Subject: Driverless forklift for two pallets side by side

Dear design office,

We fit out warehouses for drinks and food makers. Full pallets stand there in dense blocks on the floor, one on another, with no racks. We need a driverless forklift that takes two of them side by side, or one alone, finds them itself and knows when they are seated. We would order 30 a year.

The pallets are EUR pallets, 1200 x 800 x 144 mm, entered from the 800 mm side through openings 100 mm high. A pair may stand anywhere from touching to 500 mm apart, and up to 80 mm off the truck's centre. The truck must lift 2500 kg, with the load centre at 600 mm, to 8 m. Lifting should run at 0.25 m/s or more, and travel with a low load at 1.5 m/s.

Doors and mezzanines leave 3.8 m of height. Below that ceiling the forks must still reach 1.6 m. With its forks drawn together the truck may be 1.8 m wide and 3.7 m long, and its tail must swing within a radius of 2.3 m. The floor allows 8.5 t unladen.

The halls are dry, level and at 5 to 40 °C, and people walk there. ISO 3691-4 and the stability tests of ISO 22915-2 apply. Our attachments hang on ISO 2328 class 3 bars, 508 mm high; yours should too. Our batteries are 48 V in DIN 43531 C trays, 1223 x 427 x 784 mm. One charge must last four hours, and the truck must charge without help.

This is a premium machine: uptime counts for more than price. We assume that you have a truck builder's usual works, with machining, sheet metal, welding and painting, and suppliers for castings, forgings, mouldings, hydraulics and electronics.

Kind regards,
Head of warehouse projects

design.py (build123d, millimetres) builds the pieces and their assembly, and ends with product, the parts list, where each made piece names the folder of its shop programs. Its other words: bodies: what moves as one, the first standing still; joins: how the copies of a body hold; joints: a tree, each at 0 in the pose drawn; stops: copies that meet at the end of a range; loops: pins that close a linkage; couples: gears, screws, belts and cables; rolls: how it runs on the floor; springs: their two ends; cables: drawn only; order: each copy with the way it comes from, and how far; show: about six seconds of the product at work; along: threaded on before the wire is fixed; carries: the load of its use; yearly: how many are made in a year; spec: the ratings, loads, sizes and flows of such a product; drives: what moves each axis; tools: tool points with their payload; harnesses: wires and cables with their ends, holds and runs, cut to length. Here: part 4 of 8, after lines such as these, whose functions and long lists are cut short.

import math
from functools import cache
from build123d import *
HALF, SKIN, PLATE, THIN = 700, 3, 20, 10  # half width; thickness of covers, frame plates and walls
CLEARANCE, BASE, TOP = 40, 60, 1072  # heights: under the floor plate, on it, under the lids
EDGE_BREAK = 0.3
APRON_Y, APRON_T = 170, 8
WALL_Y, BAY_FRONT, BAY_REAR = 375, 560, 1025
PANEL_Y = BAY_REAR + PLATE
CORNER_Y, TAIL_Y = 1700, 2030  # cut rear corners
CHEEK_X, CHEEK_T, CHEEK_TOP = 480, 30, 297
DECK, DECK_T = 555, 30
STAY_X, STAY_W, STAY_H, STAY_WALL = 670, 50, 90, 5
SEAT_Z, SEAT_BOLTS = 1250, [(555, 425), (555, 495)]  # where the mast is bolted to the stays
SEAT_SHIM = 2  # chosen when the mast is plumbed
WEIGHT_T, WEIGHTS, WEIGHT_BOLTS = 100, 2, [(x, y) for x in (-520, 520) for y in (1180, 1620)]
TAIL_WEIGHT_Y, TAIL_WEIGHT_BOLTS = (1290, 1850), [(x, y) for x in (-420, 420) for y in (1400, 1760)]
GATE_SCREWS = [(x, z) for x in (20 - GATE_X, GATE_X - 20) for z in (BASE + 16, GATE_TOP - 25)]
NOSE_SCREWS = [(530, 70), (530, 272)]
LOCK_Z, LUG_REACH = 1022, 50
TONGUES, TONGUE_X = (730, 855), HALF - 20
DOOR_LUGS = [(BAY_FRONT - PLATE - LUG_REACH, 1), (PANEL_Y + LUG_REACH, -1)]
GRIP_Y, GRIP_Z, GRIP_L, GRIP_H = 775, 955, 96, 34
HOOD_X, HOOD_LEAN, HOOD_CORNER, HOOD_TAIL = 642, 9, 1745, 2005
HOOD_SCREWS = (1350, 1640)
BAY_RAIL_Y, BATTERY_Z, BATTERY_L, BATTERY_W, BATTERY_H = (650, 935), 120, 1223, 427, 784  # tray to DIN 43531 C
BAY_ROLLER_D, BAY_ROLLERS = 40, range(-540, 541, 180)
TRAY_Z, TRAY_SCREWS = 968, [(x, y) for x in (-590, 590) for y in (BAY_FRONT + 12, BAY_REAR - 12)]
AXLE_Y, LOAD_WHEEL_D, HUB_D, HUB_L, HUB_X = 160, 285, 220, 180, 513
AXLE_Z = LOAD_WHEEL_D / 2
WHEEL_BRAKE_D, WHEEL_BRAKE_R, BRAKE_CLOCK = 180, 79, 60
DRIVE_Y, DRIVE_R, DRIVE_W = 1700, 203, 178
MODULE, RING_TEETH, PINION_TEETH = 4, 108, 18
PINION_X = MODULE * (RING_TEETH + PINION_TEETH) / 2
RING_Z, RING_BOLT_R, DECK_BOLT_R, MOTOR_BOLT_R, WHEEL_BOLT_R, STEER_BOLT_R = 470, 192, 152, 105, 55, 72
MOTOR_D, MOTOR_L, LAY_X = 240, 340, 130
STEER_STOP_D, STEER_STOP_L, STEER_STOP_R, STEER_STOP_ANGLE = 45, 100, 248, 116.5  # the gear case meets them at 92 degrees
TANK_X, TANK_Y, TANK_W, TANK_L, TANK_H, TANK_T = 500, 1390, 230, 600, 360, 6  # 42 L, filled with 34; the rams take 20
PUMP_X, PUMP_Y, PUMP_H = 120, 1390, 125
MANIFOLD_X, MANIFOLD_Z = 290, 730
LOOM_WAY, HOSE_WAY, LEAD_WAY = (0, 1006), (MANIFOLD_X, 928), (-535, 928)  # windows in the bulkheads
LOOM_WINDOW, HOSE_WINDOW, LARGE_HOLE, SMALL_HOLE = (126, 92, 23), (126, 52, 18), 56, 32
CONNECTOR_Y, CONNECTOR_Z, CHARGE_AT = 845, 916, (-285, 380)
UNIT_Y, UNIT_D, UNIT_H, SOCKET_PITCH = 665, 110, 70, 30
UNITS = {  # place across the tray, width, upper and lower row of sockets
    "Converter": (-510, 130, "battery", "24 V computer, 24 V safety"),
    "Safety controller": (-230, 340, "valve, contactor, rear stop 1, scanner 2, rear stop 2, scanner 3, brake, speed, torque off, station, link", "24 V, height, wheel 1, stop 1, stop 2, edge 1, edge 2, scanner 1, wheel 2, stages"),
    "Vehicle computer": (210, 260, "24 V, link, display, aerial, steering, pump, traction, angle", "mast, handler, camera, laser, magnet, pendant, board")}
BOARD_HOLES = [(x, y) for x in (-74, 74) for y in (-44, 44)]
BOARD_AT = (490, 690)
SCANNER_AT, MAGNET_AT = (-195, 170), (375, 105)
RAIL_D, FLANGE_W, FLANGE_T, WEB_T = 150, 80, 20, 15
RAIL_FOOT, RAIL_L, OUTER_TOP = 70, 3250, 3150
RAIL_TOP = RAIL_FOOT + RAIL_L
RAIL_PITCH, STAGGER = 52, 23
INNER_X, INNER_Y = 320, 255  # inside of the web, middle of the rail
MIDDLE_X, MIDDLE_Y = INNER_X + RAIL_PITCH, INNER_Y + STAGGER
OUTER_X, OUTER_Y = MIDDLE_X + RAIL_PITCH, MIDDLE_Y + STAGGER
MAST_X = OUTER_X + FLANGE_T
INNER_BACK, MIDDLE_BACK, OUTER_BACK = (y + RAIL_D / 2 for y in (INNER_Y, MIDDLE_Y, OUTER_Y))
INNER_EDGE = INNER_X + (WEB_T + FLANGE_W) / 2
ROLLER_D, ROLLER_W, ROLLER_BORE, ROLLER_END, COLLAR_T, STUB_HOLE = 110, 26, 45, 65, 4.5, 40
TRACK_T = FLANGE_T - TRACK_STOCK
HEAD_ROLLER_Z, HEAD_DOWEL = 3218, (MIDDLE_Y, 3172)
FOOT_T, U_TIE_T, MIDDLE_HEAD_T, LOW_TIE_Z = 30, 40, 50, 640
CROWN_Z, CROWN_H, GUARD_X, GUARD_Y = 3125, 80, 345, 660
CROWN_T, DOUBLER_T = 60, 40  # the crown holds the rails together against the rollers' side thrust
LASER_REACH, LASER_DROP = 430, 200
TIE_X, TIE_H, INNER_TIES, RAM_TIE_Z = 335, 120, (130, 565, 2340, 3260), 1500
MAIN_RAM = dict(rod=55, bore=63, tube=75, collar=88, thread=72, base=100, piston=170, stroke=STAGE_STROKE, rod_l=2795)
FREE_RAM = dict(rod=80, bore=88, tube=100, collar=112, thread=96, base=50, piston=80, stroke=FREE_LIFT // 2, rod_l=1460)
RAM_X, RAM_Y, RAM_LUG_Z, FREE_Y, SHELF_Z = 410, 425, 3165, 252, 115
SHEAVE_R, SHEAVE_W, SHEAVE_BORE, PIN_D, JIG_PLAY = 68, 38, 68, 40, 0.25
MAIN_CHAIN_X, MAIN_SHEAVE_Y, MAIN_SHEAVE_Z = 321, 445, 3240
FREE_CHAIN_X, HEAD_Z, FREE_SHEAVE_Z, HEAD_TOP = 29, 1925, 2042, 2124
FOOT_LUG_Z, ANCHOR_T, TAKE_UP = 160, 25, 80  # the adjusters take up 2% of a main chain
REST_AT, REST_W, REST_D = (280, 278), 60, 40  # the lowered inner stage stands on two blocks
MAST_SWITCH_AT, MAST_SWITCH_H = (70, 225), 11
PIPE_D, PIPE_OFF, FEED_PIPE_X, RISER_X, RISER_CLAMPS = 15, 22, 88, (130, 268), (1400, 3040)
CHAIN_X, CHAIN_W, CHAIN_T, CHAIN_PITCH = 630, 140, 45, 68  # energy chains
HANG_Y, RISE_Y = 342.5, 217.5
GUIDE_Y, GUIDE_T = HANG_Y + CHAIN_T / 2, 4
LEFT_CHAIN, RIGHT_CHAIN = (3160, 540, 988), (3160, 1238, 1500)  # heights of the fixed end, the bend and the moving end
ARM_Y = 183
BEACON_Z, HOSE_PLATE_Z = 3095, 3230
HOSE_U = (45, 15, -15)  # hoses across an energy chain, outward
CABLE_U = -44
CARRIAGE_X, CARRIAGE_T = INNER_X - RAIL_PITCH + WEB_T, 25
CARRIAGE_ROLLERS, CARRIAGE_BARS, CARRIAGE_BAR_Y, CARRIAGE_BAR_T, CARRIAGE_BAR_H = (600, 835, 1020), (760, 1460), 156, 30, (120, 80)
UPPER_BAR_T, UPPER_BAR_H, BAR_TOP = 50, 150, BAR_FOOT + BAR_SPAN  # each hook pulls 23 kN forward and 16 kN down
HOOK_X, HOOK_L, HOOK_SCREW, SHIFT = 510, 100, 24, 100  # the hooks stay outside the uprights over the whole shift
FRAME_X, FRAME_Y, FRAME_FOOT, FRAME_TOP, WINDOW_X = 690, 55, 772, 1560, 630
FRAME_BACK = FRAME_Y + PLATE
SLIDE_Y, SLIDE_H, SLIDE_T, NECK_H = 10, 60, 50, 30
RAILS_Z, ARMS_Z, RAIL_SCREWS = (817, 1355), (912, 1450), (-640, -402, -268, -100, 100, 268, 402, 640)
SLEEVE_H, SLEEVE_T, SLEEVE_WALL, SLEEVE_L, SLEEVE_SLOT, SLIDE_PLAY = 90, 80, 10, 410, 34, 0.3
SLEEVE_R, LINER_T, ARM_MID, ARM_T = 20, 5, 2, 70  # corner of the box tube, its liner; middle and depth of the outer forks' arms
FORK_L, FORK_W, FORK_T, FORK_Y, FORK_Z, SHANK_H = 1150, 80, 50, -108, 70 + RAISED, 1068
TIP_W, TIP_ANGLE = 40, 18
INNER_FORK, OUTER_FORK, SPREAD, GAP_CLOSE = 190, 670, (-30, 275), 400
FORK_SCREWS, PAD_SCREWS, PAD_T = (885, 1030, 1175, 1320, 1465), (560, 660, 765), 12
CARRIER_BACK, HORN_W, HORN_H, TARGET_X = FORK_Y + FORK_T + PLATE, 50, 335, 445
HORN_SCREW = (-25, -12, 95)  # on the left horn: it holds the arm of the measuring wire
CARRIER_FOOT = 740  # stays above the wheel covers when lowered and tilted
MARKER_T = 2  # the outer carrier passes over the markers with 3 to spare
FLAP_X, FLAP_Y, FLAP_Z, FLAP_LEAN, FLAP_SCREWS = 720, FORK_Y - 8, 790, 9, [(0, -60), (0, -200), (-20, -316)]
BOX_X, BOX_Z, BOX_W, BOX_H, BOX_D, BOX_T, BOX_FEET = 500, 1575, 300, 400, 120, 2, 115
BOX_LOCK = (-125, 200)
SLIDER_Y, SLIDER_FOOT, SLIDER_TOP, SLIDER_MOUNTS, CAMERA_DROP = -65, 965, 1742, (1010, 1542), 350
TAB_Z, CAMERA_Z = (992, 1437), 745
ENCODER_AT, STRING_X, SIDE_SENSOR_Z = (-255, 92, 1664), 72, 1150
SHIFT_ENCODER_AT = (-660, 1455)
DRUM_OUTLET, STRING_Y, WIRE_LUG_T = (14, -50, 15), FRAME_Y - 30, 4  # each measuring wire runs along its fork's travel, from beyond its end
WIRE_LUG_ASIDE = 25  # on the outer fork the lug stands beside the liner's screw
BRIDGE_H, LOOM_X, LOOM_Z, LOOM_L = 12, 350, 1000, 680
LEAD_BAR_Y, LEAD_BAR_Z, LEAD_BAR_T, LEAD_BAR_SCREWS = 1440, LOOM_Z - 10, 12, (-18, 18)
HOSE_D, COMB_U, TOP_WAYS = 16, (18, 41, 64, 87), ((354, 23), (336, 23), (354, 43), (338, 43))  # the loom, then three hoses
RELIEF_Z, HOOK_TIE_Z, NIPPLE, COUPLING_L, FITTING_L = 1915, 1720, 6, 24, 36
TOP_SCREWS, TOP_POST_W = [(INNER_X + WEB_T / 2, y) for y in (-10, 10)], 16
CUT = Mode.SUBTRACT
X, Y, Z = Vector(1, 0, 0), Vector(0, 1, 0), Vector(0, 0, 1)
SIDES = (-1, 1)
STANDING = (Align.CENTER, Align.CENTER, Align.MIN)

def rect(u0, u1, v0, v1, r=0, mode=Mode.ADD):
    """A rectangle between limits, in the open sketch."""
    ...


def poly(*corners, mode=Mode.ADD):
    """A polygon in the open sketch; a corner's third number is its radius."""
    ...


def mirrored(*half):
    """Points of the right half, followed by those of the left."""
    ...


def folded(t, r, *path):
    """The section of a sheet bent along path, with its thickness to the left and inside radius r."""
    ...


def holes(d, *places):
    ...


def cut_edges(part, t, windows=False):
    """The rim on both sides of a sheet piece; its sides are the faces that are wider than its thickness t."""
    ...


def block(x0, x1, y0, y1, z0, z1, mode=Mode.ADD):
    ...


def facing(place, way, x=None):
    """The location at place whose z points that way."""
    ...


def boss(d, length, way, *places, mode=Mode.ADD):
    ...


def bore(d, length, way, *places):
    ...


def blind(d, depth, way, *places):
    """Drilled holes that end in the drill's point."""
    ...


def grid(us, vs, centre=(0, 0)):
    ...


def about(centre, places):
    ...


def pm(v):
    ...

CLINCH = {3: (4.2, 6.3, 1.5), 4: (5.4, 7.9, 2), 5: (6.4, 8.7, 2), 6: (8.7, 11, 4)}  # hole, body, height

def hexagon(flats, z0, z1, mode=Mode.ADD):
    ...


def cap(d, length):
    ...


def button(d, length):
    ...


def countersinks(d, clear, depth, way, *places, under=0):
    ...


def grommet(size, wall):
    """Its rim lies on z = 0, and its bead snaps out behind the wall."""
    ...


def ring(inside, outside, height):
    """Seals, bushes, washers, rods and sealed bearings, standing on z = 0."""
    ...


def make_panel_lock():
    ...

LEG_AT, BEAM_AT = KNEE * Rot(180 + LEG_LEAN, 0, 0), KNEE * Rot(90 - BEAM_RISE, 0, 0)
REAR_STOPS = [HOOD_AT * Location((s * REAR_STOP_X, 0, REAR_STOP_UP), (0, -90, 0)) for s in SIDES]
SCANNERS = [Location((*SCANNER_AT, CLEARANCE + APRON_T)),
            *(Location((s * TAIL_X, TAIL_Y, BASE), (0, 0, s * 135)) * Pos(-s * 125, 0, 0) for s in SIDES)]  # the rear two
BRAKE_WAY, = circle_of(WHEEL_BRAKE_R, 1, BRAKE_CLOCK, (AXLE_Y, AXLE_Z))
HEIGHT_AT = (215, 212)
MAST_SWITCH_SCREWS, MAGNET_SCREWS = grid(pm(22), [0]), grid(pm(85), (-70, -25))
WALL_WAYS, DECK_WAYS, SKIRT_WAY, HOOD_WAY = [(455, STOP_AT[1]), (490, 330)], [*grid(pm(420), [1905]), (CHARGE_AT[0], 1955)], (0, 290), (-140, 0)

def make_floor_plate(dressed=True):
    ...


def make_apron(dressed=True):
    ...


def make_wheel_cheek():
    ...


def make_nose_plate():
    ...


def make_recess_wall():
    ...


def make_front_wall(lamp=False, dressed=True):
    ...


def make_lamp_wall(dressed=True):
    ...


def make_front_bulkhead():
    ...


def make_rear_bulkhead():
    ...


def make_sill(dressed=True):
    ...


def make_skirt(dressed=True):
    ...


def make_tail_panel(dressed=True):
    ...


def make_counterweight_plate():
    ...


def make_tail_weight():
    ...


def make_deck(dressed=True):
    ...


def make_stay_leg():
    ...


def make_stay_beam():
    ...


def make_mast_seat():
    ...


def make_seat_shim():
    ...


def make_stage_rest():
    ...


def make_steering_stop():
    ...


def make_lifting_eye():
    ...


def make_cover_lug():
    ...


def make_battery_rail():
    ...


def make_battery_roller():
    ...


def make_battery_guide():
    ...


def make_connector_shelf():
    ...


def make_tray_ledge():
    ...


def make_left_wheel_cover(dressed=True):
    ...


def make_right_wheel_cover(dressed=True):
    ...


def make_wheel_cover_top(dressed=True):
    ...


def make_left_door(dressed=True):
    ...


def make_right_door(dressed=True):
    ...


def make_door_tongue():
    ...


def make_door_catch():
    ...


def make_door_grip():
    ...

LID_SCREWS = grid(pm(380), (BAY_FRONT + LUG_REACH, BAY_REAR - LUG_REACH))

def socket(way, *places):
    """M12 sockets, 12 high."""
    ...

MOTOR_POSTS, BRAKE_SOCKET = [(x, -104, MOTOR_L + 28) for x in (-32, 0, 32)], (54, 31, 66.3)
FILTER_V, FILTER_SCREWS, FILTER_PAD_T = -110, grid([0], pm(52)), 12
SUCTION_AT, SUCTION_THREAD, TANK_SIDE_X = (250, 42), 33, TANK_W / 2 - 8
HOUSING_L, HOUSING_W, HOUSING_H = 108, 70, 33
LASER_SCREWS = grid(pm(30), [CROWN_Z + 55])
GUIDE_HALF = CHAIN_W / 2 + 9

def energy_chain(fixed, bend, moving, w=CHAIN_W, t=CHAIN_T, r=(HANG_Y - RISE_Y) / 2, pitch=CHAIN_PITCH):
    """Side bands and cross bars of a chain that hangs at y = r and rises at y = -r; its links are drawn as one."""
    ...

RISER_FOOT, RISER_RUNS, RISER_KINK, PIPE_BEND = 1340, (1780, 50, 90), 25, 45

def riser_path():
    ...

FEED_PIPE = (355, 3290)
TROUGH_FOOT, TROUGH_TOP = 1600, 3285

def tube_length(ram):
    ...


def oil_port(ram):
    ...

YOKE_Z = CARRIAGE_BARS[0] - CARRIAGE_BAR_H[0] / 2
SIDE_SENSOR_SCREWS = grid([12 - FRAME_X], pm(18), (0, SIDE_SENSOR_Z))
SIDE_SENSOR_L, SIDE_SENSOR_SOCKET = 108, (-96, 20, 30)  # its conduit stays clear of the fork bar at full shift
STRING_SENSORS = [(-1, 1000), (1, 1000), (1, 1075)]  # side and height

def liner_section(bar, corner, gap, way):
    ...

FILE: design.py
@cache
def make_short_liner():
    with BuildPart() as liner:
        with BuildSketch(Plane.YZ):
            liner_section(ARM_T, 0, 42, -1)
        extrude(amount=FORK_W / 2, both=True)
        bore(8.2, SLEEVE_H / 2, Z, (0, 0, 0))
    return liner.part


@cache
def make_fork_arm():
    with BuildPart() as arm:
        block(INNER_FORK - FORK_W / 2, OUTER_FORK + FORK_W / 2 + 5, *pm(ARM_T / 2), *pm(SLIDE_H / 2))
        chamfer(arm.faces().filter_by(Axis.X).edges(), EDGE_BREAK)
        blind(3, 9, Y, (TARGET_X, -ARM_T / 2, 0))
    return arm.part


@cache
def make_arm_packer():
    with BuildPart() as packer:
        block(*pm(FORK_W / 2 - 10), CARRIER_BACK, ARM_MID - ARM_T / 2, *pm(25))
    return packer.part


@cache
def make_arm_seat():
    with BuildPart() as seat:  # leads the outer fork's moment from the arm straight into the sleeve
        block(*pm(FORK_W / 2 - 2), CARRIER_BACK, ARM_MID + ARM_T / 2, SLEEVE_H / 2, ARMS_Z[0] - RAILS_Z[0] - SLIDE_H / 2)
    return seat.part


@cache
def make_arm_marker():
    with BuildPart() as marker:
        with BuildSketch(Plane.XZ):
            RectangleRounded(40, 40, 4)
        extrude(amount=MARKER_T)
        countersinks(3, 3.4, MARKER_T, Y, (0, -MARKER_T, 0))
    return marker.part


@cache
def make_fork_carrier():
    with BuildPart() as carrier:
        block(*pm(FORK_W / 2), CARRIER_BACK - PLATE, CARRIER_BACK, CARRIER_FOOT, FRAME_TOP)
        bore(12, PLATE, -Y, *[(0, CARRIER_BACK, z) for z in FORK_SCREWS])
    return carrier.part


@cache
def make_load_horn(dressed=True):
    with BuildPart() as horn:
        with BuildSketch(Plane.YZ):
            poly((0, 0), (0, HORN_H), (-12, HORN_H), (-40, HORN_H - 58), (-40, 0))
        extrude(amount=HORN_W / 2, both=True)
        if dressed:
            chamfer(horn.faces().filter_by(Axis.X).edges(), EDGE_BREAK)
    return horn.part


def make_tapped_horn(dressed=True):
    with BuildPart() as horn:
        add(make_load_horn(dressed))
        blind(10, 20, X, HORN_SCREW)
    return horn.part


def fork_blank():
    """Lying on its side: the blade along -x, the shank along y, the inside of the heel at the origin."""
    with BuildPart() as blank:
        with BuildSketch():
            poly((FORK_T, SHANK_H), (0, SHANK_H), (0, 0, 15), (-FORK_L, 0), (-FORK_L, -10), (140 - FORK_L, -FORK_T + 8), (-FORK_L / 2, -FORK_T), (FORK_T, -FORK_T, 55))
        extrude(amount=FORK_W / 2, both=True)
    return blank.part


@cache
def make_fork():
    taper = (FORK_W - TIP_W) / 2 / math.tan(math.radians(TIP_ANGLE))
    with BuildPart() as fork:
        add(fork_blank())
        with BuildSketch(Plane.XZ):
            for s in SIDES:
                poly((-FORK_L, s * TIP_W / 2), (taper - FORK_L, s * FORK_W / 2), (-FORK_L, s * FORK_W / 2))
        extrude(amount=FORK_T, mode=CUT)
        flanks = [edge for face in fork.faces() if abs(face.normal_at().Z) > 0.5 for edge in face.edges()]
        ends = [edge for face in (fork.faces().sort_by(Axis.X)[0], fork.faces().sort_by(Axis.Y)[-1]) for edge in face.edges().filter_by(Axis.Z)]
        chamfer([edge for edge in flanks if flanks.count(edge) == 1] + ends, EDGE_BREAK)
        countersinks(12, 13.5, FORK_T, X, *[(0, z - FORK_Z, 0) for z in FORK_SCREWS])
        blind(8, 20, X, *[(0, z - FORK_Z, 0) for z in PAD_SCREWS])
    return fork.part


@cache
def make_heel_pad():
    with BuildPart() as pad:
        with BuildSketch(Plane.XZ):
            rect(*pm(FORK_W / 2), FORK_Z + 15, PAD_SCREWS[-1] + 20, 3)
            holes(9, *grid([0], PAD_SCREWS))
        extrude(amount=PAD_T)
    return pad.part


HINGE_L, HINGE_D, HINGE_PEG, FLAP_MID = 80, 22, 50, 49
FLAP_SWING = 11  # a pallet against the heel pads turns the flap by 9.6 degrees
FLAP_STOPS = [(HINGE_PEG * math.tan(a) + s * 8 / math.cos(a), -HINGE_PEG) for s, a in zip(SIDES, map(math.radians, (-FLAP_LEAN, FLAP_SWING - FLAP_LEAN)))]
SWITCH_Y, SPRING_AT, FLAP_SWITCH_SCREWS = 20, (22, -HINGE_PEG), grid((68, 80), [-HINGE_PEG])
SPRING_D, SPRING_WIRE, SPRING_COILS, SPRING_FREE, SPRING_L = 12, 1.1, 7, 33, 24  # presses with 15 N, and 27 N behind a pallet


@cache
def make_flap_lug():
    with BuildPart() as lug:
        with BuildSketch(Plane.YZ):
            rect(-26, CARRIER_BACK - FLAP_Y, -HINGE_PEG - 15, 12, 4)
            holes(8, (0, 0))
            holes(6, *FLAP_STOPS)
        extrude(amount=THIN / 2, both=True)
    return lug.part


@cache
def make_hinge_pin():
    with BuildPart() as pin:
        boss(8, 9, -Z, (0, 0, 0))
        boss(10, HINGE_L, Z, (0, 0, 0))
        boss(16, 7, Z, (0, 0, HINGE_L))
        hexagon(5, HINGE_L + 3, HINGE_L + 7, CUT)
    return pin.part


def make_hinge_barrel():
    return ring(10.2, HINGE_D, HINGE_L - 0.6)


@cache
def make_switch_bracket():
    with BuildPart() as bracket:
        with BuildSketch(Plane.XZ):
            rect(0, 88, SPRING_AT[1] - 15, SPRING_AT[1] + 15)
            holes(4, SPRING_AT, *FLAP_SWITCH_SCREWS)
        extrude(amount=3, both=True)
    return bracket.part


@cache
def make_flap_switch():
    with BuildPart() as switch:  # the leaf stands 11 from its face at rest, and 2.5 behind a pallet that is home
        with BuildSketch(Plane.XZ):
            rect(34, 86, SPRING_AT[1] - 15, SPRING_AT[1] + 15, 3)
            holes(4.5, *FLAP_SWITCH_SCREWS)
        extrude(amount=7, both=True)
    return switch.part


def make_flap_spring():
    return ring(SPRING_D - 2 * SPRING_WIRE, SPRING_D, SPRING_L)


@cache
def make_hinge_leaf(dressed=True):
    with BuildPart() as leaf:
        with BuildSketch(Plane.XZ):
            rect(1.5, 62, FLAP_SCREWS[-1][1] - 12, -HINGE_D / 2)
            holes(6, *about((FLAP_MID, 0), FLAP_SCREWS))
            holes(4, SPRING_AT)
        extrude(amount=3, both=True)
        if dressed:
            chamfer(cut_edges(leaf.part, 6), EDGE_BREAK)
    return leaf.part


@cache
def make_pallet_flap(dressed=True):
    with BuildPart() as flap:
        with BuildSketch(Plane.XZ):
            rect(*pm(37), -330, -13, 5)
            holes(6.6, *FLAP_SCREWS)
        extrude(amount=2, both=True)
        if dressed:
            chamfer(cut_edges(flap.part, 4), EDGE_BREAK)
    return flap.part


BOX_SCREWS = grid(pm(BOX_FEET), (30, 100))
BOX_BOARD = Location((BOX_X, BOX_D - BOX_T, BOX_Z + 260), (90, 0, 0))
BOX_GLANDS, GLAND_BORES = grid(pm(60), [96]), (20, 12.5)
DOOR_SCREWS = (80, BOX_H - 80)
DOOR_PLAY = 0.6  # room for the paint on shell and door, on the side without screws


@cache
def make_box_foot():
    with BuildPart() as foot:
        block(*pm(15), 10, BOX_D, FRAME_TOP, BOX_Z)
        bore(8, 15, Z, *[(0, y, FRAME_TOP) for _, y in BOX_SCREWS[:2]])
    return foot.part


def make_box_shell(dressed=True):
    with BuildPart() as shell:
        with BuildSketch():
            folded(BOX_T, BOX_T, *mirrored((BOX_W / 2, 0), (BOX_W / 2, BOX_D)))
        extrude(amount=BOX_H)
        bore(CLINCH[3][0], BOX_T, -Y, *[(x, BOX_D, BOX_BOARD.position.Z - BOX_Z + z) for x, z in BOARD_HOLES])
        bore(CLINCH[4][0], BOX_T, -X, *[(BOX_W / 2, 9, z) for z in DOOR_SCREWS])
        if dressed:
            chamfer(cut_edges(shell.part, BOX_T), EDGE_BREAK)
    return shell.part


def make_box_roof(dressed=True):
    with BuildPart() as roof:
        with BuildSketch():
            poly(*mirrored((BOX_W / 2 - BOX_T, -4, BOX_T), (BOX_W / 2 - BOX_T, BOX_D - BOX_T, BOX_T)))
        extrude(amount=BOX_T)
        if dressed:
            chamfer(cut_edges(roof.part, BOX_T), EDGE_BREAK)
    return roof.part


def make_box_floor(dressed=True):
    with BuildPart() as floor:
        add(make_box_roof(dressed))
        bore(9, BOX_T, Z, *BOX_SCREWS)
        bore(32, BOX_T, Z, *BOX_GLANDS)  # cable entries
    return floor.part


def make_box_lug():
    with BuildPart() as lug:
        with BuildSketch(Plane.XZ):
            rect(BOX_T - BOX_W / 2, BOX_LOCK[0] + 14, BOX_LOCK[1] - 14, BOX_LOCK[1] + 14)
            holes(8, BOX_LOCK)
        extrude(amount=-5)
    return lug.part


def make_box_door(dressed=True):
    left, right, front = -BOX_W / 2 - BOX_T - DOOR_PLAY, BOX_W / 2 + BOX_T, -4 - BOX_T
    with BuildPart() as panel:
        with BuildSketch():
            folded(BOX_T, BOX_T, (left, 17), (left, front), (right, front), (right, 17))
        extrude(amount=BOX_H)
        bore(9, 10, -Y, (BOX_LOCK[0], 0, BOX_LOCK[1]))
        bore(4.5, BOX_T, X, *[(BOX_W / 2, 9, z) for z in DOOR_SCREWS])
        if dressed:
            chamfer(cut_edges(panel.part, BOX_T), EDGE_BREAK)
    return panel.part


SLIDER_W, SLIDER_D, SLIDER_BACK, SLIDER_ROD_X = 80, 60, SLIDER_Y + 30, -108


@cache
def make_slider_spacer():
    with BuildPart() as spacer:
        block(*pm(30), SLIDER_BACK, FRAME_Y, *pm(15))
        bore(9, FRAME_Y - SLIDER_BACK, Y, *[(x, SLIDER_BACK, 0) for x in pm(18)])
    return spacer.part


def make_camera_actuator():
    with BuildPart() as actuator:
        with BuildSketch(Plane.XY.offset(SLIDER_FOOT)):
            RectangleRounded(SLIDER_W, SLIDER_D, 5)
            with Locations((-12, -SLIDER_D / 2), (-SLIDER_W / 2, 0), (SLIDER_W / 2, 0)):
                Rectangle(8, 8, mode=CUT)  # sensor slots
        extrude(amount=SLIDER_TOP - SLIDER_FOOT)
        block(*pm(20.1), *pm(15.1), SLIDER_FOOT, SLIDER_FOOT + 60, CUT)
        block(*pm(25.1), *pm(16.1), SLIDER_FOOT + 60, SLIDER_FOOT + 120 + CAMERA_DROP, CUT)
        bore(8, 12, -Y, *[(x, SLIDER_D / 2, z) for x, z in grid(pm(18), SLIDER_MOUNTS)])
        bore(5, 10, Y, *[(22, -SLIDER_D / 2, z + v) for z in TAB_Z for v in pm(11)])
        bore(5, 12, -Z, *[(x, 0, SLIDER_TOP) for x in pm(31)])
        boss(12, SLIDER_TOP - SLIDER_FOOT, Z, (SLIDER_ROD_X, 0, SLIDER_FOOT))  # cable rod
        for z in (SLIDER_FOOT, SLIDER_TOP - 8):
            block(SLIDER_ROD_X - 9, -SLIDER_W / 2, *pm(12), z, z + 8)
    return actuator.part


def make_thrust_tube():
    with BuildPart() as tube:
        block(*pm(20), *pm(15), CAMERA_Z + 40, SLIDER_FOOT + 60 + CAMERA_DROP)
        block(*pm(25), *pm(16), SLIDER_FOOT + 60 + CAMERA_DROP, SLIDER_FOOT + 120 + CAMERA_DROP)
        bore(6, 16, Z, *[(x, 0, CAMERA_Z + 40) for x in pm(10)])
    return tube.part


def make_actuator_motor():
    with BuildPart() as motor:
        with BuildSketch():
            RectangleRounded(SLIDER_W, SLIDER_D, 8)
        extrude(amount=130)
        with Locations(*[(x, 0, 8) for x in pm(35)]):
            Box(20, 12, 130, align=STANDING, mode=CUT)
        bore(5.5, 8, Z, *grid(pm(31), [0]))
        socket(Z, (0, 0, 130))
    return motor.part


def make_camera_arm():
    with BuildPart() as arm:
        block(-25, 116, *pm(15), 0, 40)
        countersinks(6, 6.6, 40, Z, *grid(pm(10), [0]))
        bore(5.5, 40, Z, *grid((35, 60), [0]))
        bore(9, 40, Z, (CAMERA_CHAIN_X, 0, 0))
    return arm.part


def make_pallet_camera():
    with BuildPart() as camera:
        block(-70, 70, *pm(28), -60, 0)
        fillet(camera.edges().filter_by(Axis.Y), 6)
        bore(26, 3, Y, *[(x, -28, -30) for x in (-42, 0, 42)])
        bore(5, 12, -Z, *grid((35, 60), [0]))
        socket(Y, (-20, 28, -30))
    return camera.part


@cache
def make_chain_tab():
    with BuildPart() as tab:
        with BuildSketch(Plane.XZ):
            rect(10, 117, *pm(22), 2)
            holes(5.5, *grid([22], pm(11)))
        extrude(amount=3)
    return tab.part


CAMERA_CHAIN = dict(w=30, t=22, r=55, pitch=32)
CAMERA_CHAIN_X, CAMERA_CHAIN_Y, CAMERA_BEND = 100, SLIDER_Y + CAMERA_CHAIN["r"], 1945


def make_camera_chain():
    with BuildPart() as chain:  # drawn hanging; it stands on its bracket
        energy_chain(CAMERA_BEND - FRAME_TOP - 6, 0, CAMERA_BEND - CAMERA_Z - 41, **CAMERA_CHAIN)
        block(*pm(15), 60, 104, CAMERA_BEND - FRAME_TOP - 10, CAMERA_BEND - FRAME_TOP - 6)
        block(*pm(4), 58, 60.5, CAMERA_BEND - FRAME_TOP - 42, CAMERA_BEND - FRAME_TOP - 6)  # tooth for a cable tie
        bore(5.5, 10, -Z, (0, 90, CAMERA_BEND - FRAME_TOP))
    return chain.part


VALVE_X, VALVE_Y, VALVE_L = -100, 105, 180
VALVE_SCREWS, VALVE_FEEDS = grid(pm(80), [-12]), [(x, 22, 60) for x in pm(72)]
VALVE_PORTS = [(14 * k - 63, 25 if k % 2 else 3) for k in range(10)]  # 26 apart
VALVE_SOCKET, SELECTOR_SOCKETS = (VALVE_L / 2, -18, 42), [(VALVE_L / 2, y, 42) for y in (4, 22)]


def make_valve_shelf():
    with BuildPart() as shelf:
        with BuildSketch():
            rect(ENCODER_AT[0] - 70, CAMERA_CHAIN_X + 25, FRAME_Y, 140, 5)
            holes(6, *about((VALVE_X, VALVE_Y), VALVE_SCREWS))
            holes(6, *grid(pm(50), [0], ENCODER_AT))
            holes(5, (CAMERA_CHAIN_X, CAMERA_CHAIN_Y + 90))
            rect(VALVE_X - 73, VALVE_X + 73, VALVE_Y - 7, 150, 4, CUT)  # way of the cylinders' hoses
        extrude(amount=6)
    return shelf.part


def make_handler_valves():
    with BuildPart() as valves:
        block(*pm(VALVE_L / 2), *pm(35), 0, 60)
        boss(26, 45, Z, *[(x, y, 60) for x, y in grid((-42, -14, 14, 42), pm(17))])
        boss(18, 20, Z, *VALVE_FEEDS)
        boss(14, 6, -Z, *VALVE_PORTS)
        bore(6.6, 60, Z, *VALVE_SCREWS)
        bore(11, 6, -Z, *[(*p, 60) for p in VALVE_SCREWS])
        socket(X, VALVE_SOCKET)
        boss(8, 8, X, *SELECTOR_SOCKETS)
    return valves.part


def make_wire_drum():
    with BuildPart() as drum:
        block(*pm(60), *pm(35), 0, 5)
        block(*pm(40), *pm(38), 5, 72)
        chamfer(drum.edges().group_by(Axis.Z)[-1], 6)
        with Locations(DRUM_OUTLET):
            block(6, 26, -8, 12, *pm(10))  # deflection pulley and nozzle
            boss(8, 6, X, (0, 0, 0))
        bore(6.6, 5, Z, *grid(pm(50), [0]))
        bore(36, 14, -Z, (0, 0, 72))
        bore(4, 25, -Y, (0, 38, 62))
    return drum.part


def make_wire_encoder():
    with BuildPart() as head:
        boss(58, 55, Z, (0, 0, 72))
        fillet(head.edges().group_by(Axis.Z)[-1], 8)
        boss(36, 14, -Z, (0, 0, 72))
        socket(-X, (-28, 0, 105))
    return head.part


@cache
def make_encoder_post():
    return ring(7, 16, ENCODER_AT[2] - FRAME_TOP - 6)


@cache
def make_string_sensor():
    with BuildPart() as sensor:
        block(*pm(12), -4, 0, *pm(36))
        block(*pm(24), -36, 0, *pm(23))
        bore(5.5, 4, -Y, *[(0, 0, z) for z in pm(30)])
    return sensor.part


def make_wire_arm():
    front, y, z = CARRIER_BACK - PLATE - 4, ENCODER_AT[1] + DRUM_OUTLET[1], ENCODER_AT[2] + DRUM_OUTLET[2]
    with BuildPart() as arm:  # stands on the carrier, so that it can't turn on its screw
        with BuildSketch(Plane.YZ):
            poly((front, FRAME_TOP), (CARRIER_BACK, FRAME_TOP), (CARRIER_BACK, z - 14, 6), (y + 7, z - 7, 4), (y + 7, z + 7, 4), (front, z + 7, 4))
            holes(11, (CARRIER_BACK + HORN_SCREW[1], FRAME_TOP + HORN_SCREW[2]))
            holes(4.5, (y, z))
        extrude(amount=WIRE_LUG_T / 2, both=True)
    return arm.part


@cache
def make_wire_lug():
    with BuildPart() as lug:
        with BuildSketch(Plane.YZ):
            poly((CARRIER_BACK, -15), (STRING_Y + 7, -7, 4), (STRING_Y + 7, 7, 4), (CARRIER_BACK, 15))
            holes(4.5, (STRING_Y, 0))
        extrude(amount=WIRE_LUG_T / 2, both=True)
    return lug.part


def make_height_encoder():
    with BuildPart() as drum:
        block(*pm(60), *pm(35), 0, 5)
        block(*pm(40), *pm(38), 0, 60)
        boss(76, 80, X, (-40, 0, 60))
        bore(6.6, 5, Z, *grid(pm(50), [0]))
    return drum.part


def make_mast_switch():
    with BuildPart() as switch:  # senses the ram shelf 4 above it while the stages are down
        Box(60, 40, MAST_SWITCH_H, align=STANDING)
        fillet(switch.edges().filter_by(Axis.Z), 4)
        with Locations(*[(*p, MAST_SWITCH_H) for p in MAST_SWITCH_SCREWS]):
            CounterBoreHole(5.5 / 2, 5, 5)
    return switch.part


SHIFT_SOCKETS = [(30, 22, z) for z in (8, 36)]


def make_shift_encoder():
    with BuildPart() as encoder:  # reads side shift and tilt
        block(*pm(15), 0, 4, *pm(68))
        block(*pm(30), 0, 50, *pm(50))
        bore(5.5, 4, Y, *[(0, 0, z) for z in pm(60)])
        socket(X, *SHIFT_SOCKETS)
    return encoder.part


def make_side_sensor():
    with BuildPart() as sensor:  # looks for the next stack
        block(-SIDE_SENSOR_L, 22, 0, 40, *pm(30))
        fillet(sensor.edges().filter_by(Axis.Y), 4)
        bore(24, 2, X, (-SIDE_SENSOR_L, 20, 0))
        bore(5.5, 40, Y, *[(x + FRAME_X, 0, z - SIDE_SENSOR_Z) for x, z in SIDE_SENSOR_SCREWS])
        socket(Z, SIDE_SENSOR_SOCKET)
    return sensor.part


def gland(bundle):
    with BuildPart() as part:
        boss(32, 10, Z, (0, 0, 0))
        hexagon(36, -6, 0)
        boss(34, 26, -Z, (0, 0, 0))
        Hole(bundle / 2)
    return part.part


@cache
def make_gland_nut():
    with BuildPart() as part:
        hexagon(38, 0, 6)
        Hole(16)
    return part.part


@cache
def make_tie_bridge():
    with BuildPart() as bridge:
        with BuildSketch(Plane.XZ):
            poly(*mirrored((8, BRIDGE_H - 5, 2), (8, 0), (28, 0), (18, BRIDGE_H, 4)))
        extrude(amount=3, both=True)
    return bridge.part


@cache
def make_loom_bar():
    with BuildPart() as bar:
        with BuildSketch(Plane.YZ):
            poly((0, 0), (0, -55), (70, -20), (LOOM_L, -20), (LOOM_L, 0))
            holes(6.6, *grid(LEAD_BAR_SCREWS, [0], (LEAD_BAR_Y - PANEL_Y, LEAD_BAR_Z - LOOM_Z)))
        extrude(amount=4, both=True)
    return bar.part


def make_lead_bar():
    with BuildPart() as bar:  # carries the traction motor's leads, and comes off for the pump
        Box(2 * LOOM_X - 8, 60, LEAD_BAR_T)
        for s in SIDES:
            blind(6, 14, -s * X, *[(s * (LOOM_X - 4), y, 0) for y in LEAD_BAR_SCREWS])
    return bar.part


@cache
def make_hose_comb():
    with BuildPart() as comb:  # a tooth for each hose's tie
        with BuildSketch(Plane.XZ):
            poly((-COMB_U[-1] - 5, -15), (-COMB_U[-1] - 5, -30), (0, -70), (0, -15))
            for u in COMB_U[1:]:
                rect(-u - 5, 5 - u, -20, 15)
        extrude(amount=5)
    return comb.part


@cache
def make_top_guide():
    with BuildPart() as guide:  # leads loom and hoses over the inner rail
        with BuildSketch(Plane.XZ):
            folded(SKIN, SKIN, (INNER_X + 0.5, 0), (INNER_X + 27.5, 0), (INNER_X + 27.5, TOP_WAYS[-1][1] + 3))
        extrude(amount=18, both=True)
        for s in SIDES:
            block(INNER_X + 20, MIDDLE_X, s * TOP_POST_W / 2, s * 20, 0, 50, CUT)  # a narrow post, so that the hoses bend right up to their ties
        for window in ((13, 20), (26, 40)):
            block(INNER_X, MIDDLE_X, *pm(3), *window, CUT)
        bore(5.5, SKIN, Z, *TOP_SCREWS)
    return guide.part

def make_loom_hook(dressed=True):
    foot = CHAIN_X + CHAIN_W / 2 + 16
    with BuildPart() as hook:  # strain relief behind the right energy chain
        with BuildSketch(Plane.XZ):
            poly((foot, RIGHT_CHAIN[2] - 20), (foot + 50, RIGHT_CHAIN[2] - 20), (foot + 50, RELIEF_Z + 40, 30), (CHAIN_X - 52, RELIEF_Z + 40, 20), (CHAIN_X - 52, RELIEF_Z + 13), (foot, RELIEF_Z + 13, 3))
            for u in (CABLE_U, *HOSE_U[:2]):
                rect(CHAIN_X + u - 5, CHAIN_X + u + 5, RELIEF_Z - 15, RELIEF_Z + 15)
            for x in (foot + 14, foot + 31):
                rect(x, x + 6, HOOK_TIE_Z - 12, HOOK_TIE_Z + 12, mode=CUT)
        extrude(amount=-5)
        if dressed:
            chamfer(cut_edges(hook.part, 5), EDGE_BREAK)
    return hook.part


# ---------------------------------------------------------------- assembly; of two copies the first is the left one
def at(x=0, y=0, z=0):
    return Location((x, y, z))


def both(shape, x=0, y=0, z=0):
    return [at(s * x, y, z) * shape for s in SIDES]


def spin(s, x=0, y=0, z=0):
    return Location((s * x, y, z), (0, 0, 90 - 90 * s))


def flip(s, x=0, y=0, z=0):
    return Location((s * x, y, z), (0, 90 - 90 * s, 0))


def fit(shape, way, level, places, on=Location()):
    """Copies that point along way from places on the plane at that level."""
    point = lambda u, v: (level, u, v) if way.X else (u, level, v) if way.Y else (u, v, level)
    return [on * facing(point(*p), way) * shape for p in places]


def outward(shape, x, places, way=1):
    return [c for s in SIDES for c in fit(shape, s * way * X, s * x, places)]


def on_each(places, copies):
    return [place * c for place in places for c in copies]


HUBS = [facing((s * HUB_X, AXLE_Y, AXLE_Z), s * X) for s in SIDES]
WHEEL_BRAKES = [facing((s * (CHEEK_X + CHEEK_T), AXLE_Y, AXLE_Z), s * X, Y.rotate(Axis.X, BRAKE_CLOCK)) for s in SIDES]
DRIVE, STEER, ANGLE = at(0, DRIVE_Y), at(-PINION_X, DRIVE_Y, DECK), at(PINION_X, DRIVE_Y, DECK)
MOTOR, WHEEL, MESH = DRIVE * at(z=RING_Z), facing((0, DRIVE_Y, DRIVE_R), X), Rot(0, 0, 180 / PINION_TEETH)
BRAKE_TOP = MOTOR_L + 66.3
TANK, PUMP, MANIFOLD = at(TANK_X, TANK_Y, DECK), at(PUMP_X, PUMP_Y, DECK + PUMP_H), at(MANIFOLD_X, PANEL_Y, MANIFOLD_Z)
BATTERY = at(0, (BAY_FRONT + BAY_REAR) / 2, BATTERY_Z)
CONNECTOR, CHARGE = at(LEAD_WAY[0], CONNECTOR_Y, CONNECTOR_Z + HOUSING_H / 2), at(CHARGE_AT[0], TAIL_Y, CHARGE_AT[1])
FILTER, SUCTION = TANK * at(0, FILTER_V, TANK_H + FILTER_PAD_T), TANK * facing((-TANK_SIDE_X - 2, *SUCTION_AT), -X)
SHIFT_ENCODER = at(SHIFT_ENCODER_AT[0], FRAME_BACK, SHIFT_ENCODER_AT[1])
UPPER_HOOKS = [at(x, 0, BAR_TOP) for x in pm(HOOK_X)]
UNITS_AT = {name: at(x, UNIT_Y, TRAY_Z) for name, (x, *_) in UNITS.items()}
BOARDS = [Location((*BOARD_AT, TRAY_Z), (0, 0, 180)), BOX_BOARD]
MAIN_RAMS, FREE_AT = [spin(-s, -RAM_X, RAM_Y, BASE + FOOT_T) for s in SIDES], at(0, FREE_Y, SHELF_Z)
MAIN_NECK, FREE_NECK = (ram["base"] + tube_length(ram) for ram in (MAIN_RAM, FREE_RAM))
STUBS = [*(facing((s * OUTER_X, MIDDLE_Y, HEAD_ROLLER_Z), -s * X) for s in SIDES),
         *(facing((s * MIDDLE_X, INNER_Y, RAIL_TOP - ROLLER_END), -s * X) for s in SIDES),
         *(facing((s * (x + WEB_T), y + STAGGER, RAIL_FOOT + ROLLER_END), s * X) for x, y in ((MIDDLE_X, MIDDLE_Y), (INNER_X, INNER_Y)) for s in SIDES),
         *(facing((s * CARRIAGE_X, INNER_Y, z), s * X) for s in SIDES for z in CARRIAGE_ROLLERS)]
SHEAVES = [*(facing((s * MAIN_CHAIN_X, MAIN_SHEAVE_Y, MAIN_SHEAVE_Z), X) for s in SIDES), *(facing((s * FREE_CHAIN_X, FREE_Y, FREE_SHEAVE_Z), X) for s in SIDES)]
ANCHORS = [at(s * x, y, z + ANCHOR_T / 2) for x, y, z in ((MAIN_CHAIN_X, MAIN_SHEAVE_Y + SHEAVE_R, CROWN_Z - ANCHOR_T / 2), (MAIN_CHAIN_X, MAIN_SHEAVE_Y - SHEAVE_R, FOOT_LUG_Z),
                                                          (FREE_CHAIN_X, FREE_Y + SHEAVE_R - 3, RAM_TIE_Z), (FREE_CHAIN_X, FREE_Y - SHEAVE_R, YOKE_Z - ANCHOR_T / 2)) for s in SIDES]
FIXED_ANCHORS, ADJUSTERS = ANCHORS[:2] + ANCHORS[6:], ANCHORS[2:6]
RAM_PORTS = [place * facing(oil_port(ram), X) for place, ram in zip((*MAIN_RAMS, FREE_AT), (MAIN_RAM, MAIN_RAM, FREE_RAM))]
RISERS = [at(x, GUARD_Y - SKIN - PIPE_OFF, RISER_FOOT) for x in RISER_X]
COUPLINGS = {**{f"riser foot {k}": place * facing((0, 0, 0), -Z) for k, place in enumerate(RISERS, 1)}, **{f"riser top {k}": place * at(0, *riser_path()[-1]) for k, place in enumerate(RISERS, 1)},
             **{f"feed {name}": facing((FEED_PIPE_X, INNER_BACK - PIPE_OFF, z), s * Z) for name, s, z in zip(("foot", "top"), SIDES, FEED_PIPE)}}
PIPE_CLAMPS = [*(at(x, GUARD_Y - SKIN, z) for x, z in grid(RISER_X, RISER_CLAMPS)), *(at(FEED_PIPE_X, INNER_BACK, z) for z in INNER_TIES[1:])]
RAIL_MID, FLANGE_Y, CHAIN_Y = RAIL_FOOT + RAIL_L / 2, (RAIL_D - TRACK_T) / 2, (HANG_Y + RISE_Y) / 2
LASER = at(0, GUARD_Y + CROWN_T, LASER_SCREWS[0][1])
LASER_SEAT = LASER * at(0, LASER_REACH, 5 - LASER_DROP)
BEACON = Location((-CHAIN_X - GUIDE_HALF, GUIDE_Y - 32, BEACON_Z), (90, -90, 0))
FORKS = [s * x for s in SIDES for x in (INNER_FORK, OUTER_FORK)]
WIRE_ARM_X, WIRE_LUGS = HORN_SCREW[0] - OUTER_FORK - WIRE_LUG_T / 2, [(s * x, z) for (s, z), x in zip(STRING_SENSORS, (INNER_FORK, OUTER_FORK + WIRE_LUG_ASIDE, INNER_FORK))]
SLEEVE_X = INNER_FORK + (SLEEVE_L - FORK_W) / 2
FLAPS = [Location((s * FLAP_X, FLAP_Y, FLAP_Z), (-FLAP_LEAN, 0, 0)) for s in SIDES]
FLAP_PLATES = [place * at(s * FLAP_MID, -5) for s, place in zip(SIDES, FLAPS)]
PIVOTS = [at(s * FLAP_X, FLAP_Y, FLAP_Z) for s in SIDES]
SPRING_FEET = [place * facing((s * SPRING_AT[0], SWITCH_Y, SPRING_AT[1]), -Y) for s, place in zip(SIDES, PIVOTS)]
SPRING_TIPS = [place * facing((s * SPRING_AT[0], 3, SPRING_AT[1]), Y) for s, place in zip(SIDES, FLAPS)]
BOX, SLIDER, SHELF_TOP = at(BOX_X, 0, BOX_Z), at(0, SLIDER_Y), FRAME_TOP + 6
MAST_SWITCH, MAGNET = at(*MAST_SWITCH_AT, BASE), at(*MAGNET_AT, CLEARANCE + APRON_T)
DRUM, HEIGHT, VALVES = at(*ENCODER_AT), at(*HEIGHT_AT, BASE), at(VALVE_X, VALVE_Y, SHELF_TOP)
ELBOWS = [at(s * (CHAIN_X + u), HANG_Y, HOSE_PLATE_Z + THIN) for s in SIDES for u in HOSE_U][:5]
GUARD_LANE, STAGE_LANE = GUARD_Y - 35, INNER_Y - RAIL_D / 2 + 3
STAGE_TIES = range(1270, 3221, 325)
COMBS = [*((-GUARD_X, GUARD_LANE, z) for z in (1330, 2100, 2780)), *((-INNER_EDGE, STAGE_LANE + 8, z) for z in (1450, 2350, 3130))]
BRIDGES = {  # the copy that each is welded on; the loom runs along its x
    **{name: ("Front bulkhead 1", facing((x, BAY_FRONT - PLATE, z), -Y, way)) for name, x, z, way in (
        ("upper left", -200, 1010, -X), ("upper right", 200, 1004, X), ("drop", 0, 830, -Z), ("low drop", 0, 490, -Z), ("lower left", -300, 330, -X), ("lower right", 300, 330, X),
        ("left ram", -230, 560, -Z), ("right ram", 230, 560, -Z))},
    "lane": ("Floor plate 1", facing((465, 400, BASE), Z, -Y)), "lane end": ("Floor plate 1", facing((463, 258, BASE), Z, -Y)),
    "apron": ("Apron 1", facing((250, 163, CLEARANCE + APRON_T), Z, -X)),
    **{f"{hand} skirt": ("Skirt 1", place * facing((0, THIN, 400), Y, -Z)) for hand, place in zip(("left", "right"), SCANNERS[1:])},
    **{f"guard {k}": ("Mast guard 1", facing((-GUARD_X, GUARD_LANE, z), -X, Z)) for k, z in enumerate((1400, 2120, 2840), 1)},
    "crown": ("Crown doubler 1", facing((-MAST_X - PLATE - DOUBLER_T, 450, CROWN_Z + 40), -X, Z)),
    **{f"stage {k}": ("Plain flange 1", facing((-INNER_EDGE, STAGE_LANE, z), -X, Z)) for k, z in enumerate(STAGE_TIES, 1)},
    **{f"top {k}": ("Top tie 1", facing((x, INNER_BACK + PLATE / 2, RAIL_TOP), Z, X)) for k, x in enumerate(pm(180), 1)},
    "head arm": ("Head arm 1", facing((480, ARM_Y + THIN - 3, TROUGH_TOP), Z, X)),
    "driver": ("Chain driver 1", facing((680, 160, RIGHT_CHAIN[2] + 10), -Y, -Z)),
    **{f"frame {k}": ("Handler frame 1", facing((x, FRAME_BACK, FRAME_TOP - 22), Y, -X)) for k, x in enumerate((220, -58, -350), 1)},
    **{f"deck {k}": ("Deck 1", facing((-440, y, DECK), Z, -Y)) for k, y in enumerate((1660, 1400), 1)},
    "outrigger": ("Laser bracket 1", LASER_SEAT * facing((-60, -240, 0), Z, Y)),
    **{f"cheek {k}": (f"Wheel cheek {k}", facing((s * CHEEK_X, 330, BRAKE_WAY[1]), -s * X, -Y)) for k, s in enumerate(SIDES, 1)},
    **{f"lead {phase}": ("Lead bar 1", facing((x, LEAD_BAR_Y, LEAD_BAR_Z + LEAD_BAR_T / 2), Z, Y)) for phase, (x, _, _) in zip("UVW", MOTOR_POSTS)},
    **{name: ("Front bulkhead 1", facing((x, BAY_FRONT - PLATE, z), -Y, way)) for name, x, z, way in (
        ("hose run", 80, HOSE_WAY[1], -X), ("hose rise", -400, TOP - 32, Z), ("hose drop", 230, LOW_TIE_Z + 80, -Z))},  # they hold the lift hoses off the mast's ties
}

if __name__ == "__main__":
    assembly = Compound(children=[
        at(z=CLEARANCE) * make_floor_plate(),  # Floor plate-1
        at(z=CLEARANCE) * make_apron(),  # Apron-1
        *both(make_wheel_cheek(), CHEEK_X + CHEEK_T / 2),  # Wheel cheek
        *[spin(s, y=SKIN + THIN / 2) * make_nose_plate() for s in SIDES],  # Nose plate
        *both(make_recess_wall(), CHEEK_X + PLATE / 2),  # Recess wall
        spin(-1, y=WALL_Y + THIN / 2) * make_front_wall(),  # Front wall-1
        at(y=WALL_Y + THIN / 2) * make_lamp_wall(),  # Lamp wall-1
        at(y=BAY_FRONT) * make_front_bulkhead(),  # Front bulkhead-1
        at(y=BAY_REAR) * make_rear_bulkhead(),  # Rear bulkhead-1
        *both(make_sill(), HALF - THIN / 2),  # Sill
        at() * make_skirt(),  # Skirt-1
        *[at(z=BASE + k * WEIGHT_T) * make_counterweight_plate() for k in range(WEIGHTS)],  # Counterweight plate
        *fit(cap(20, 220), Z, BASE + WEIGHTS * WEIGHT_T, WEIGHT_BOLTS),  # Counterweight screw
        at(z=BASE + WEIGHTS * WEIGHT_T) * make_tail_weight(),  # Tail weight-1
        *fit(cap(20, 130), Z, BASE + (WEIGHTS + 1) * WEIGHT_T, TAIL_WEIGHT_BOLTS),  # Tail weight screw
        at(z=DECK) * make_deck(),  # Deck-1
        *both(LEG_AT * make_stay_leg(), STAY_X),  # Stay leg
        *both(BEAM_AT * make_stay_beam(), STAY_X),  # Stay beam
        *[flip(s, z=SEAT_Z - SEAT_SHIM - PLATE / 2) * make_mast_seat() for s in SIDES],  # Mast seat
        *[flip(s, z=SEAT_Z - SEAT_SHIM / 2) * make_seat_shim() for s in SIDES],  # Seat shim
        *both(make_stage_rest(), *REST_AT, BASE),  # Stage rest
        *[DRIVE * Rot(0, 0, a) * at(STEER_STOP_R, 0, DECK - DECK_T - STEER_STOP_L) * make_steering_stop() for a in pm(STEER_STOP_ANGLE)],  # Steering stop
        *outward(grommet(LARGE_HOLE, PLATE), CHEEK_X + PLATE, WALL_WAYS),  # Wall grommet
        *fit(grommet(LARGE_HOLE, DECK_T), Z, DECK, DECK_WAYS),  # Deck grommet
        *on_each(SCANNERS[1:], fit(grommet(SMALL_HOLE, THIN), -Y, 0, [SKIRT_WAY])),  # Skirt grommet
        *on_each(REAR_STOPS, fit(grommet(SMALL_HOLE, SKIN), Y, 0, [HOOD_WAY])),  # Hood grommet
        *fit(grommet(LOOM_WINDOW, PLATE), Y, BAY_FRONT, [LOOM_WAY]),  # Loom grommet
        *fit(grommet(LOOM_WINDOW, PLATE), -Y, BAY_REAR, [LOOM_WAY]),  # Loom grommet
        *fit(grommet(HOSE_WINDOW, PLATE), Y, BAY_FRONT, [HOSE_WAY]),  # Hose grommet
        *fit(grommet(HOSE_WINDOW, PLATE), -Y, BAY_REAR, [HOSE_WAY, LEAD_WAY]),  # Hose grommet
        *both(BEAM_AT * Location((0, STAY_H / 2, 340), (-90, 0, 0)) * make_lifting_eye(), STAY_X),  # Lifting eye
        *both(make_lifting_eye(), MAST_X + PLATE / 2, GUARD_Y - 40, CROWN_Z + CROWN_H),  # Lifting eye
        *[facing((s * (HALF - SKIN), y, LOCK_Z), s * X, way * Y) * make_cover_lug() for y, way in DOOR_LUGS for s in SIDES],  # Cover lug
        *[facing((x, y, TOP), Z, Y if y > BATTERY.position.Y else -Y) * make_cover_lug() for x, y in LID_SCREWS],  # Cover lug
        *[facing((s * (HOOD_X - SKIN), y, DECK + LUG_REACH), s * X, -Z) * make_cover_lug() for s in SIDES for y in HOOD_SCREWS],  # Cover lug
        *[facing((x, TAIL_Y - THIN, z), Y, X if x > 0 else -X) * make_cover_lug() for x, z in GATE_SCREWS],  # Cover lug
        at(y=TAIL_Y) * make_tail_panel(),  # Tail panel-1
        *fit(button(8, 25), Y, TAIL_Y, GATE_SCREWS),  # Button screw M8x25
        *[at(0, y, BASE) * make_battery_rail() for y in BAY_RAIL_Y],  # Battery rail
        *[c for s, y in zip(SIDES, BAY_RAIL_Y) for c in fit(make_battery_roller(), -s * Y, y - s * 25, grid(BAY_ROLLERS, [BATTERY_Z - BAY_ROLLER_D / 2]))],  # Battery roller
        *[facing((0, y, BATTERY_Z + BATTERY_H / 2), way) * make_battery_guide() for y, way in ((BAY_FRONT, Y), (BAY_REAR, -Y))],  # Battery guide
        CONNECTOR * at(z=-HOUSING_H / 2) * make_connector_shelf(),  # Connector shelf-1
        *fit(make_tray_ledge(), Z, TRAY_Z - SKIN, TRAY_SCREWS),  # Tray ledge
        at() * make_left_wheel_cover(),  # Left wheel cover-1
        at() * make_right_wheel_cover(),  # Right wheel cover-1
        *[flip(s, z=CHEEK_TOP + SKIN / 2) * make_wheel_cover_top() for s in SIDES],  # Wheel cover top
        *fit(button(8, 12), -Y, 0, mirrored(*NOSE_SCREWS)),  # Button screw M8x12
        *outward(button(8, 16), HALF, [(AXLE_Y, AXLE_Z)]),  # Button screw M8x16
        at() * make_left_door(),  # Left door-1
        at() * make_right_door(),  # Right door-1
        *[spin(s, y=y) * make_door_tongue() for s in SIDES for y in TONGUES],  # Door tongue
        *both(make_door_catch(), TONGUE_X - 13.2, z=BASE),  # Door catch
        *outward(make_door_grip(), HALF, [(GRIP_Y, GRIP_Z)]),  # Door grip
        *outward(make_panel_lock(), HALF, [(y, LOCK_Z) for y, _ in DOOR_LUGS]),  # Door lock
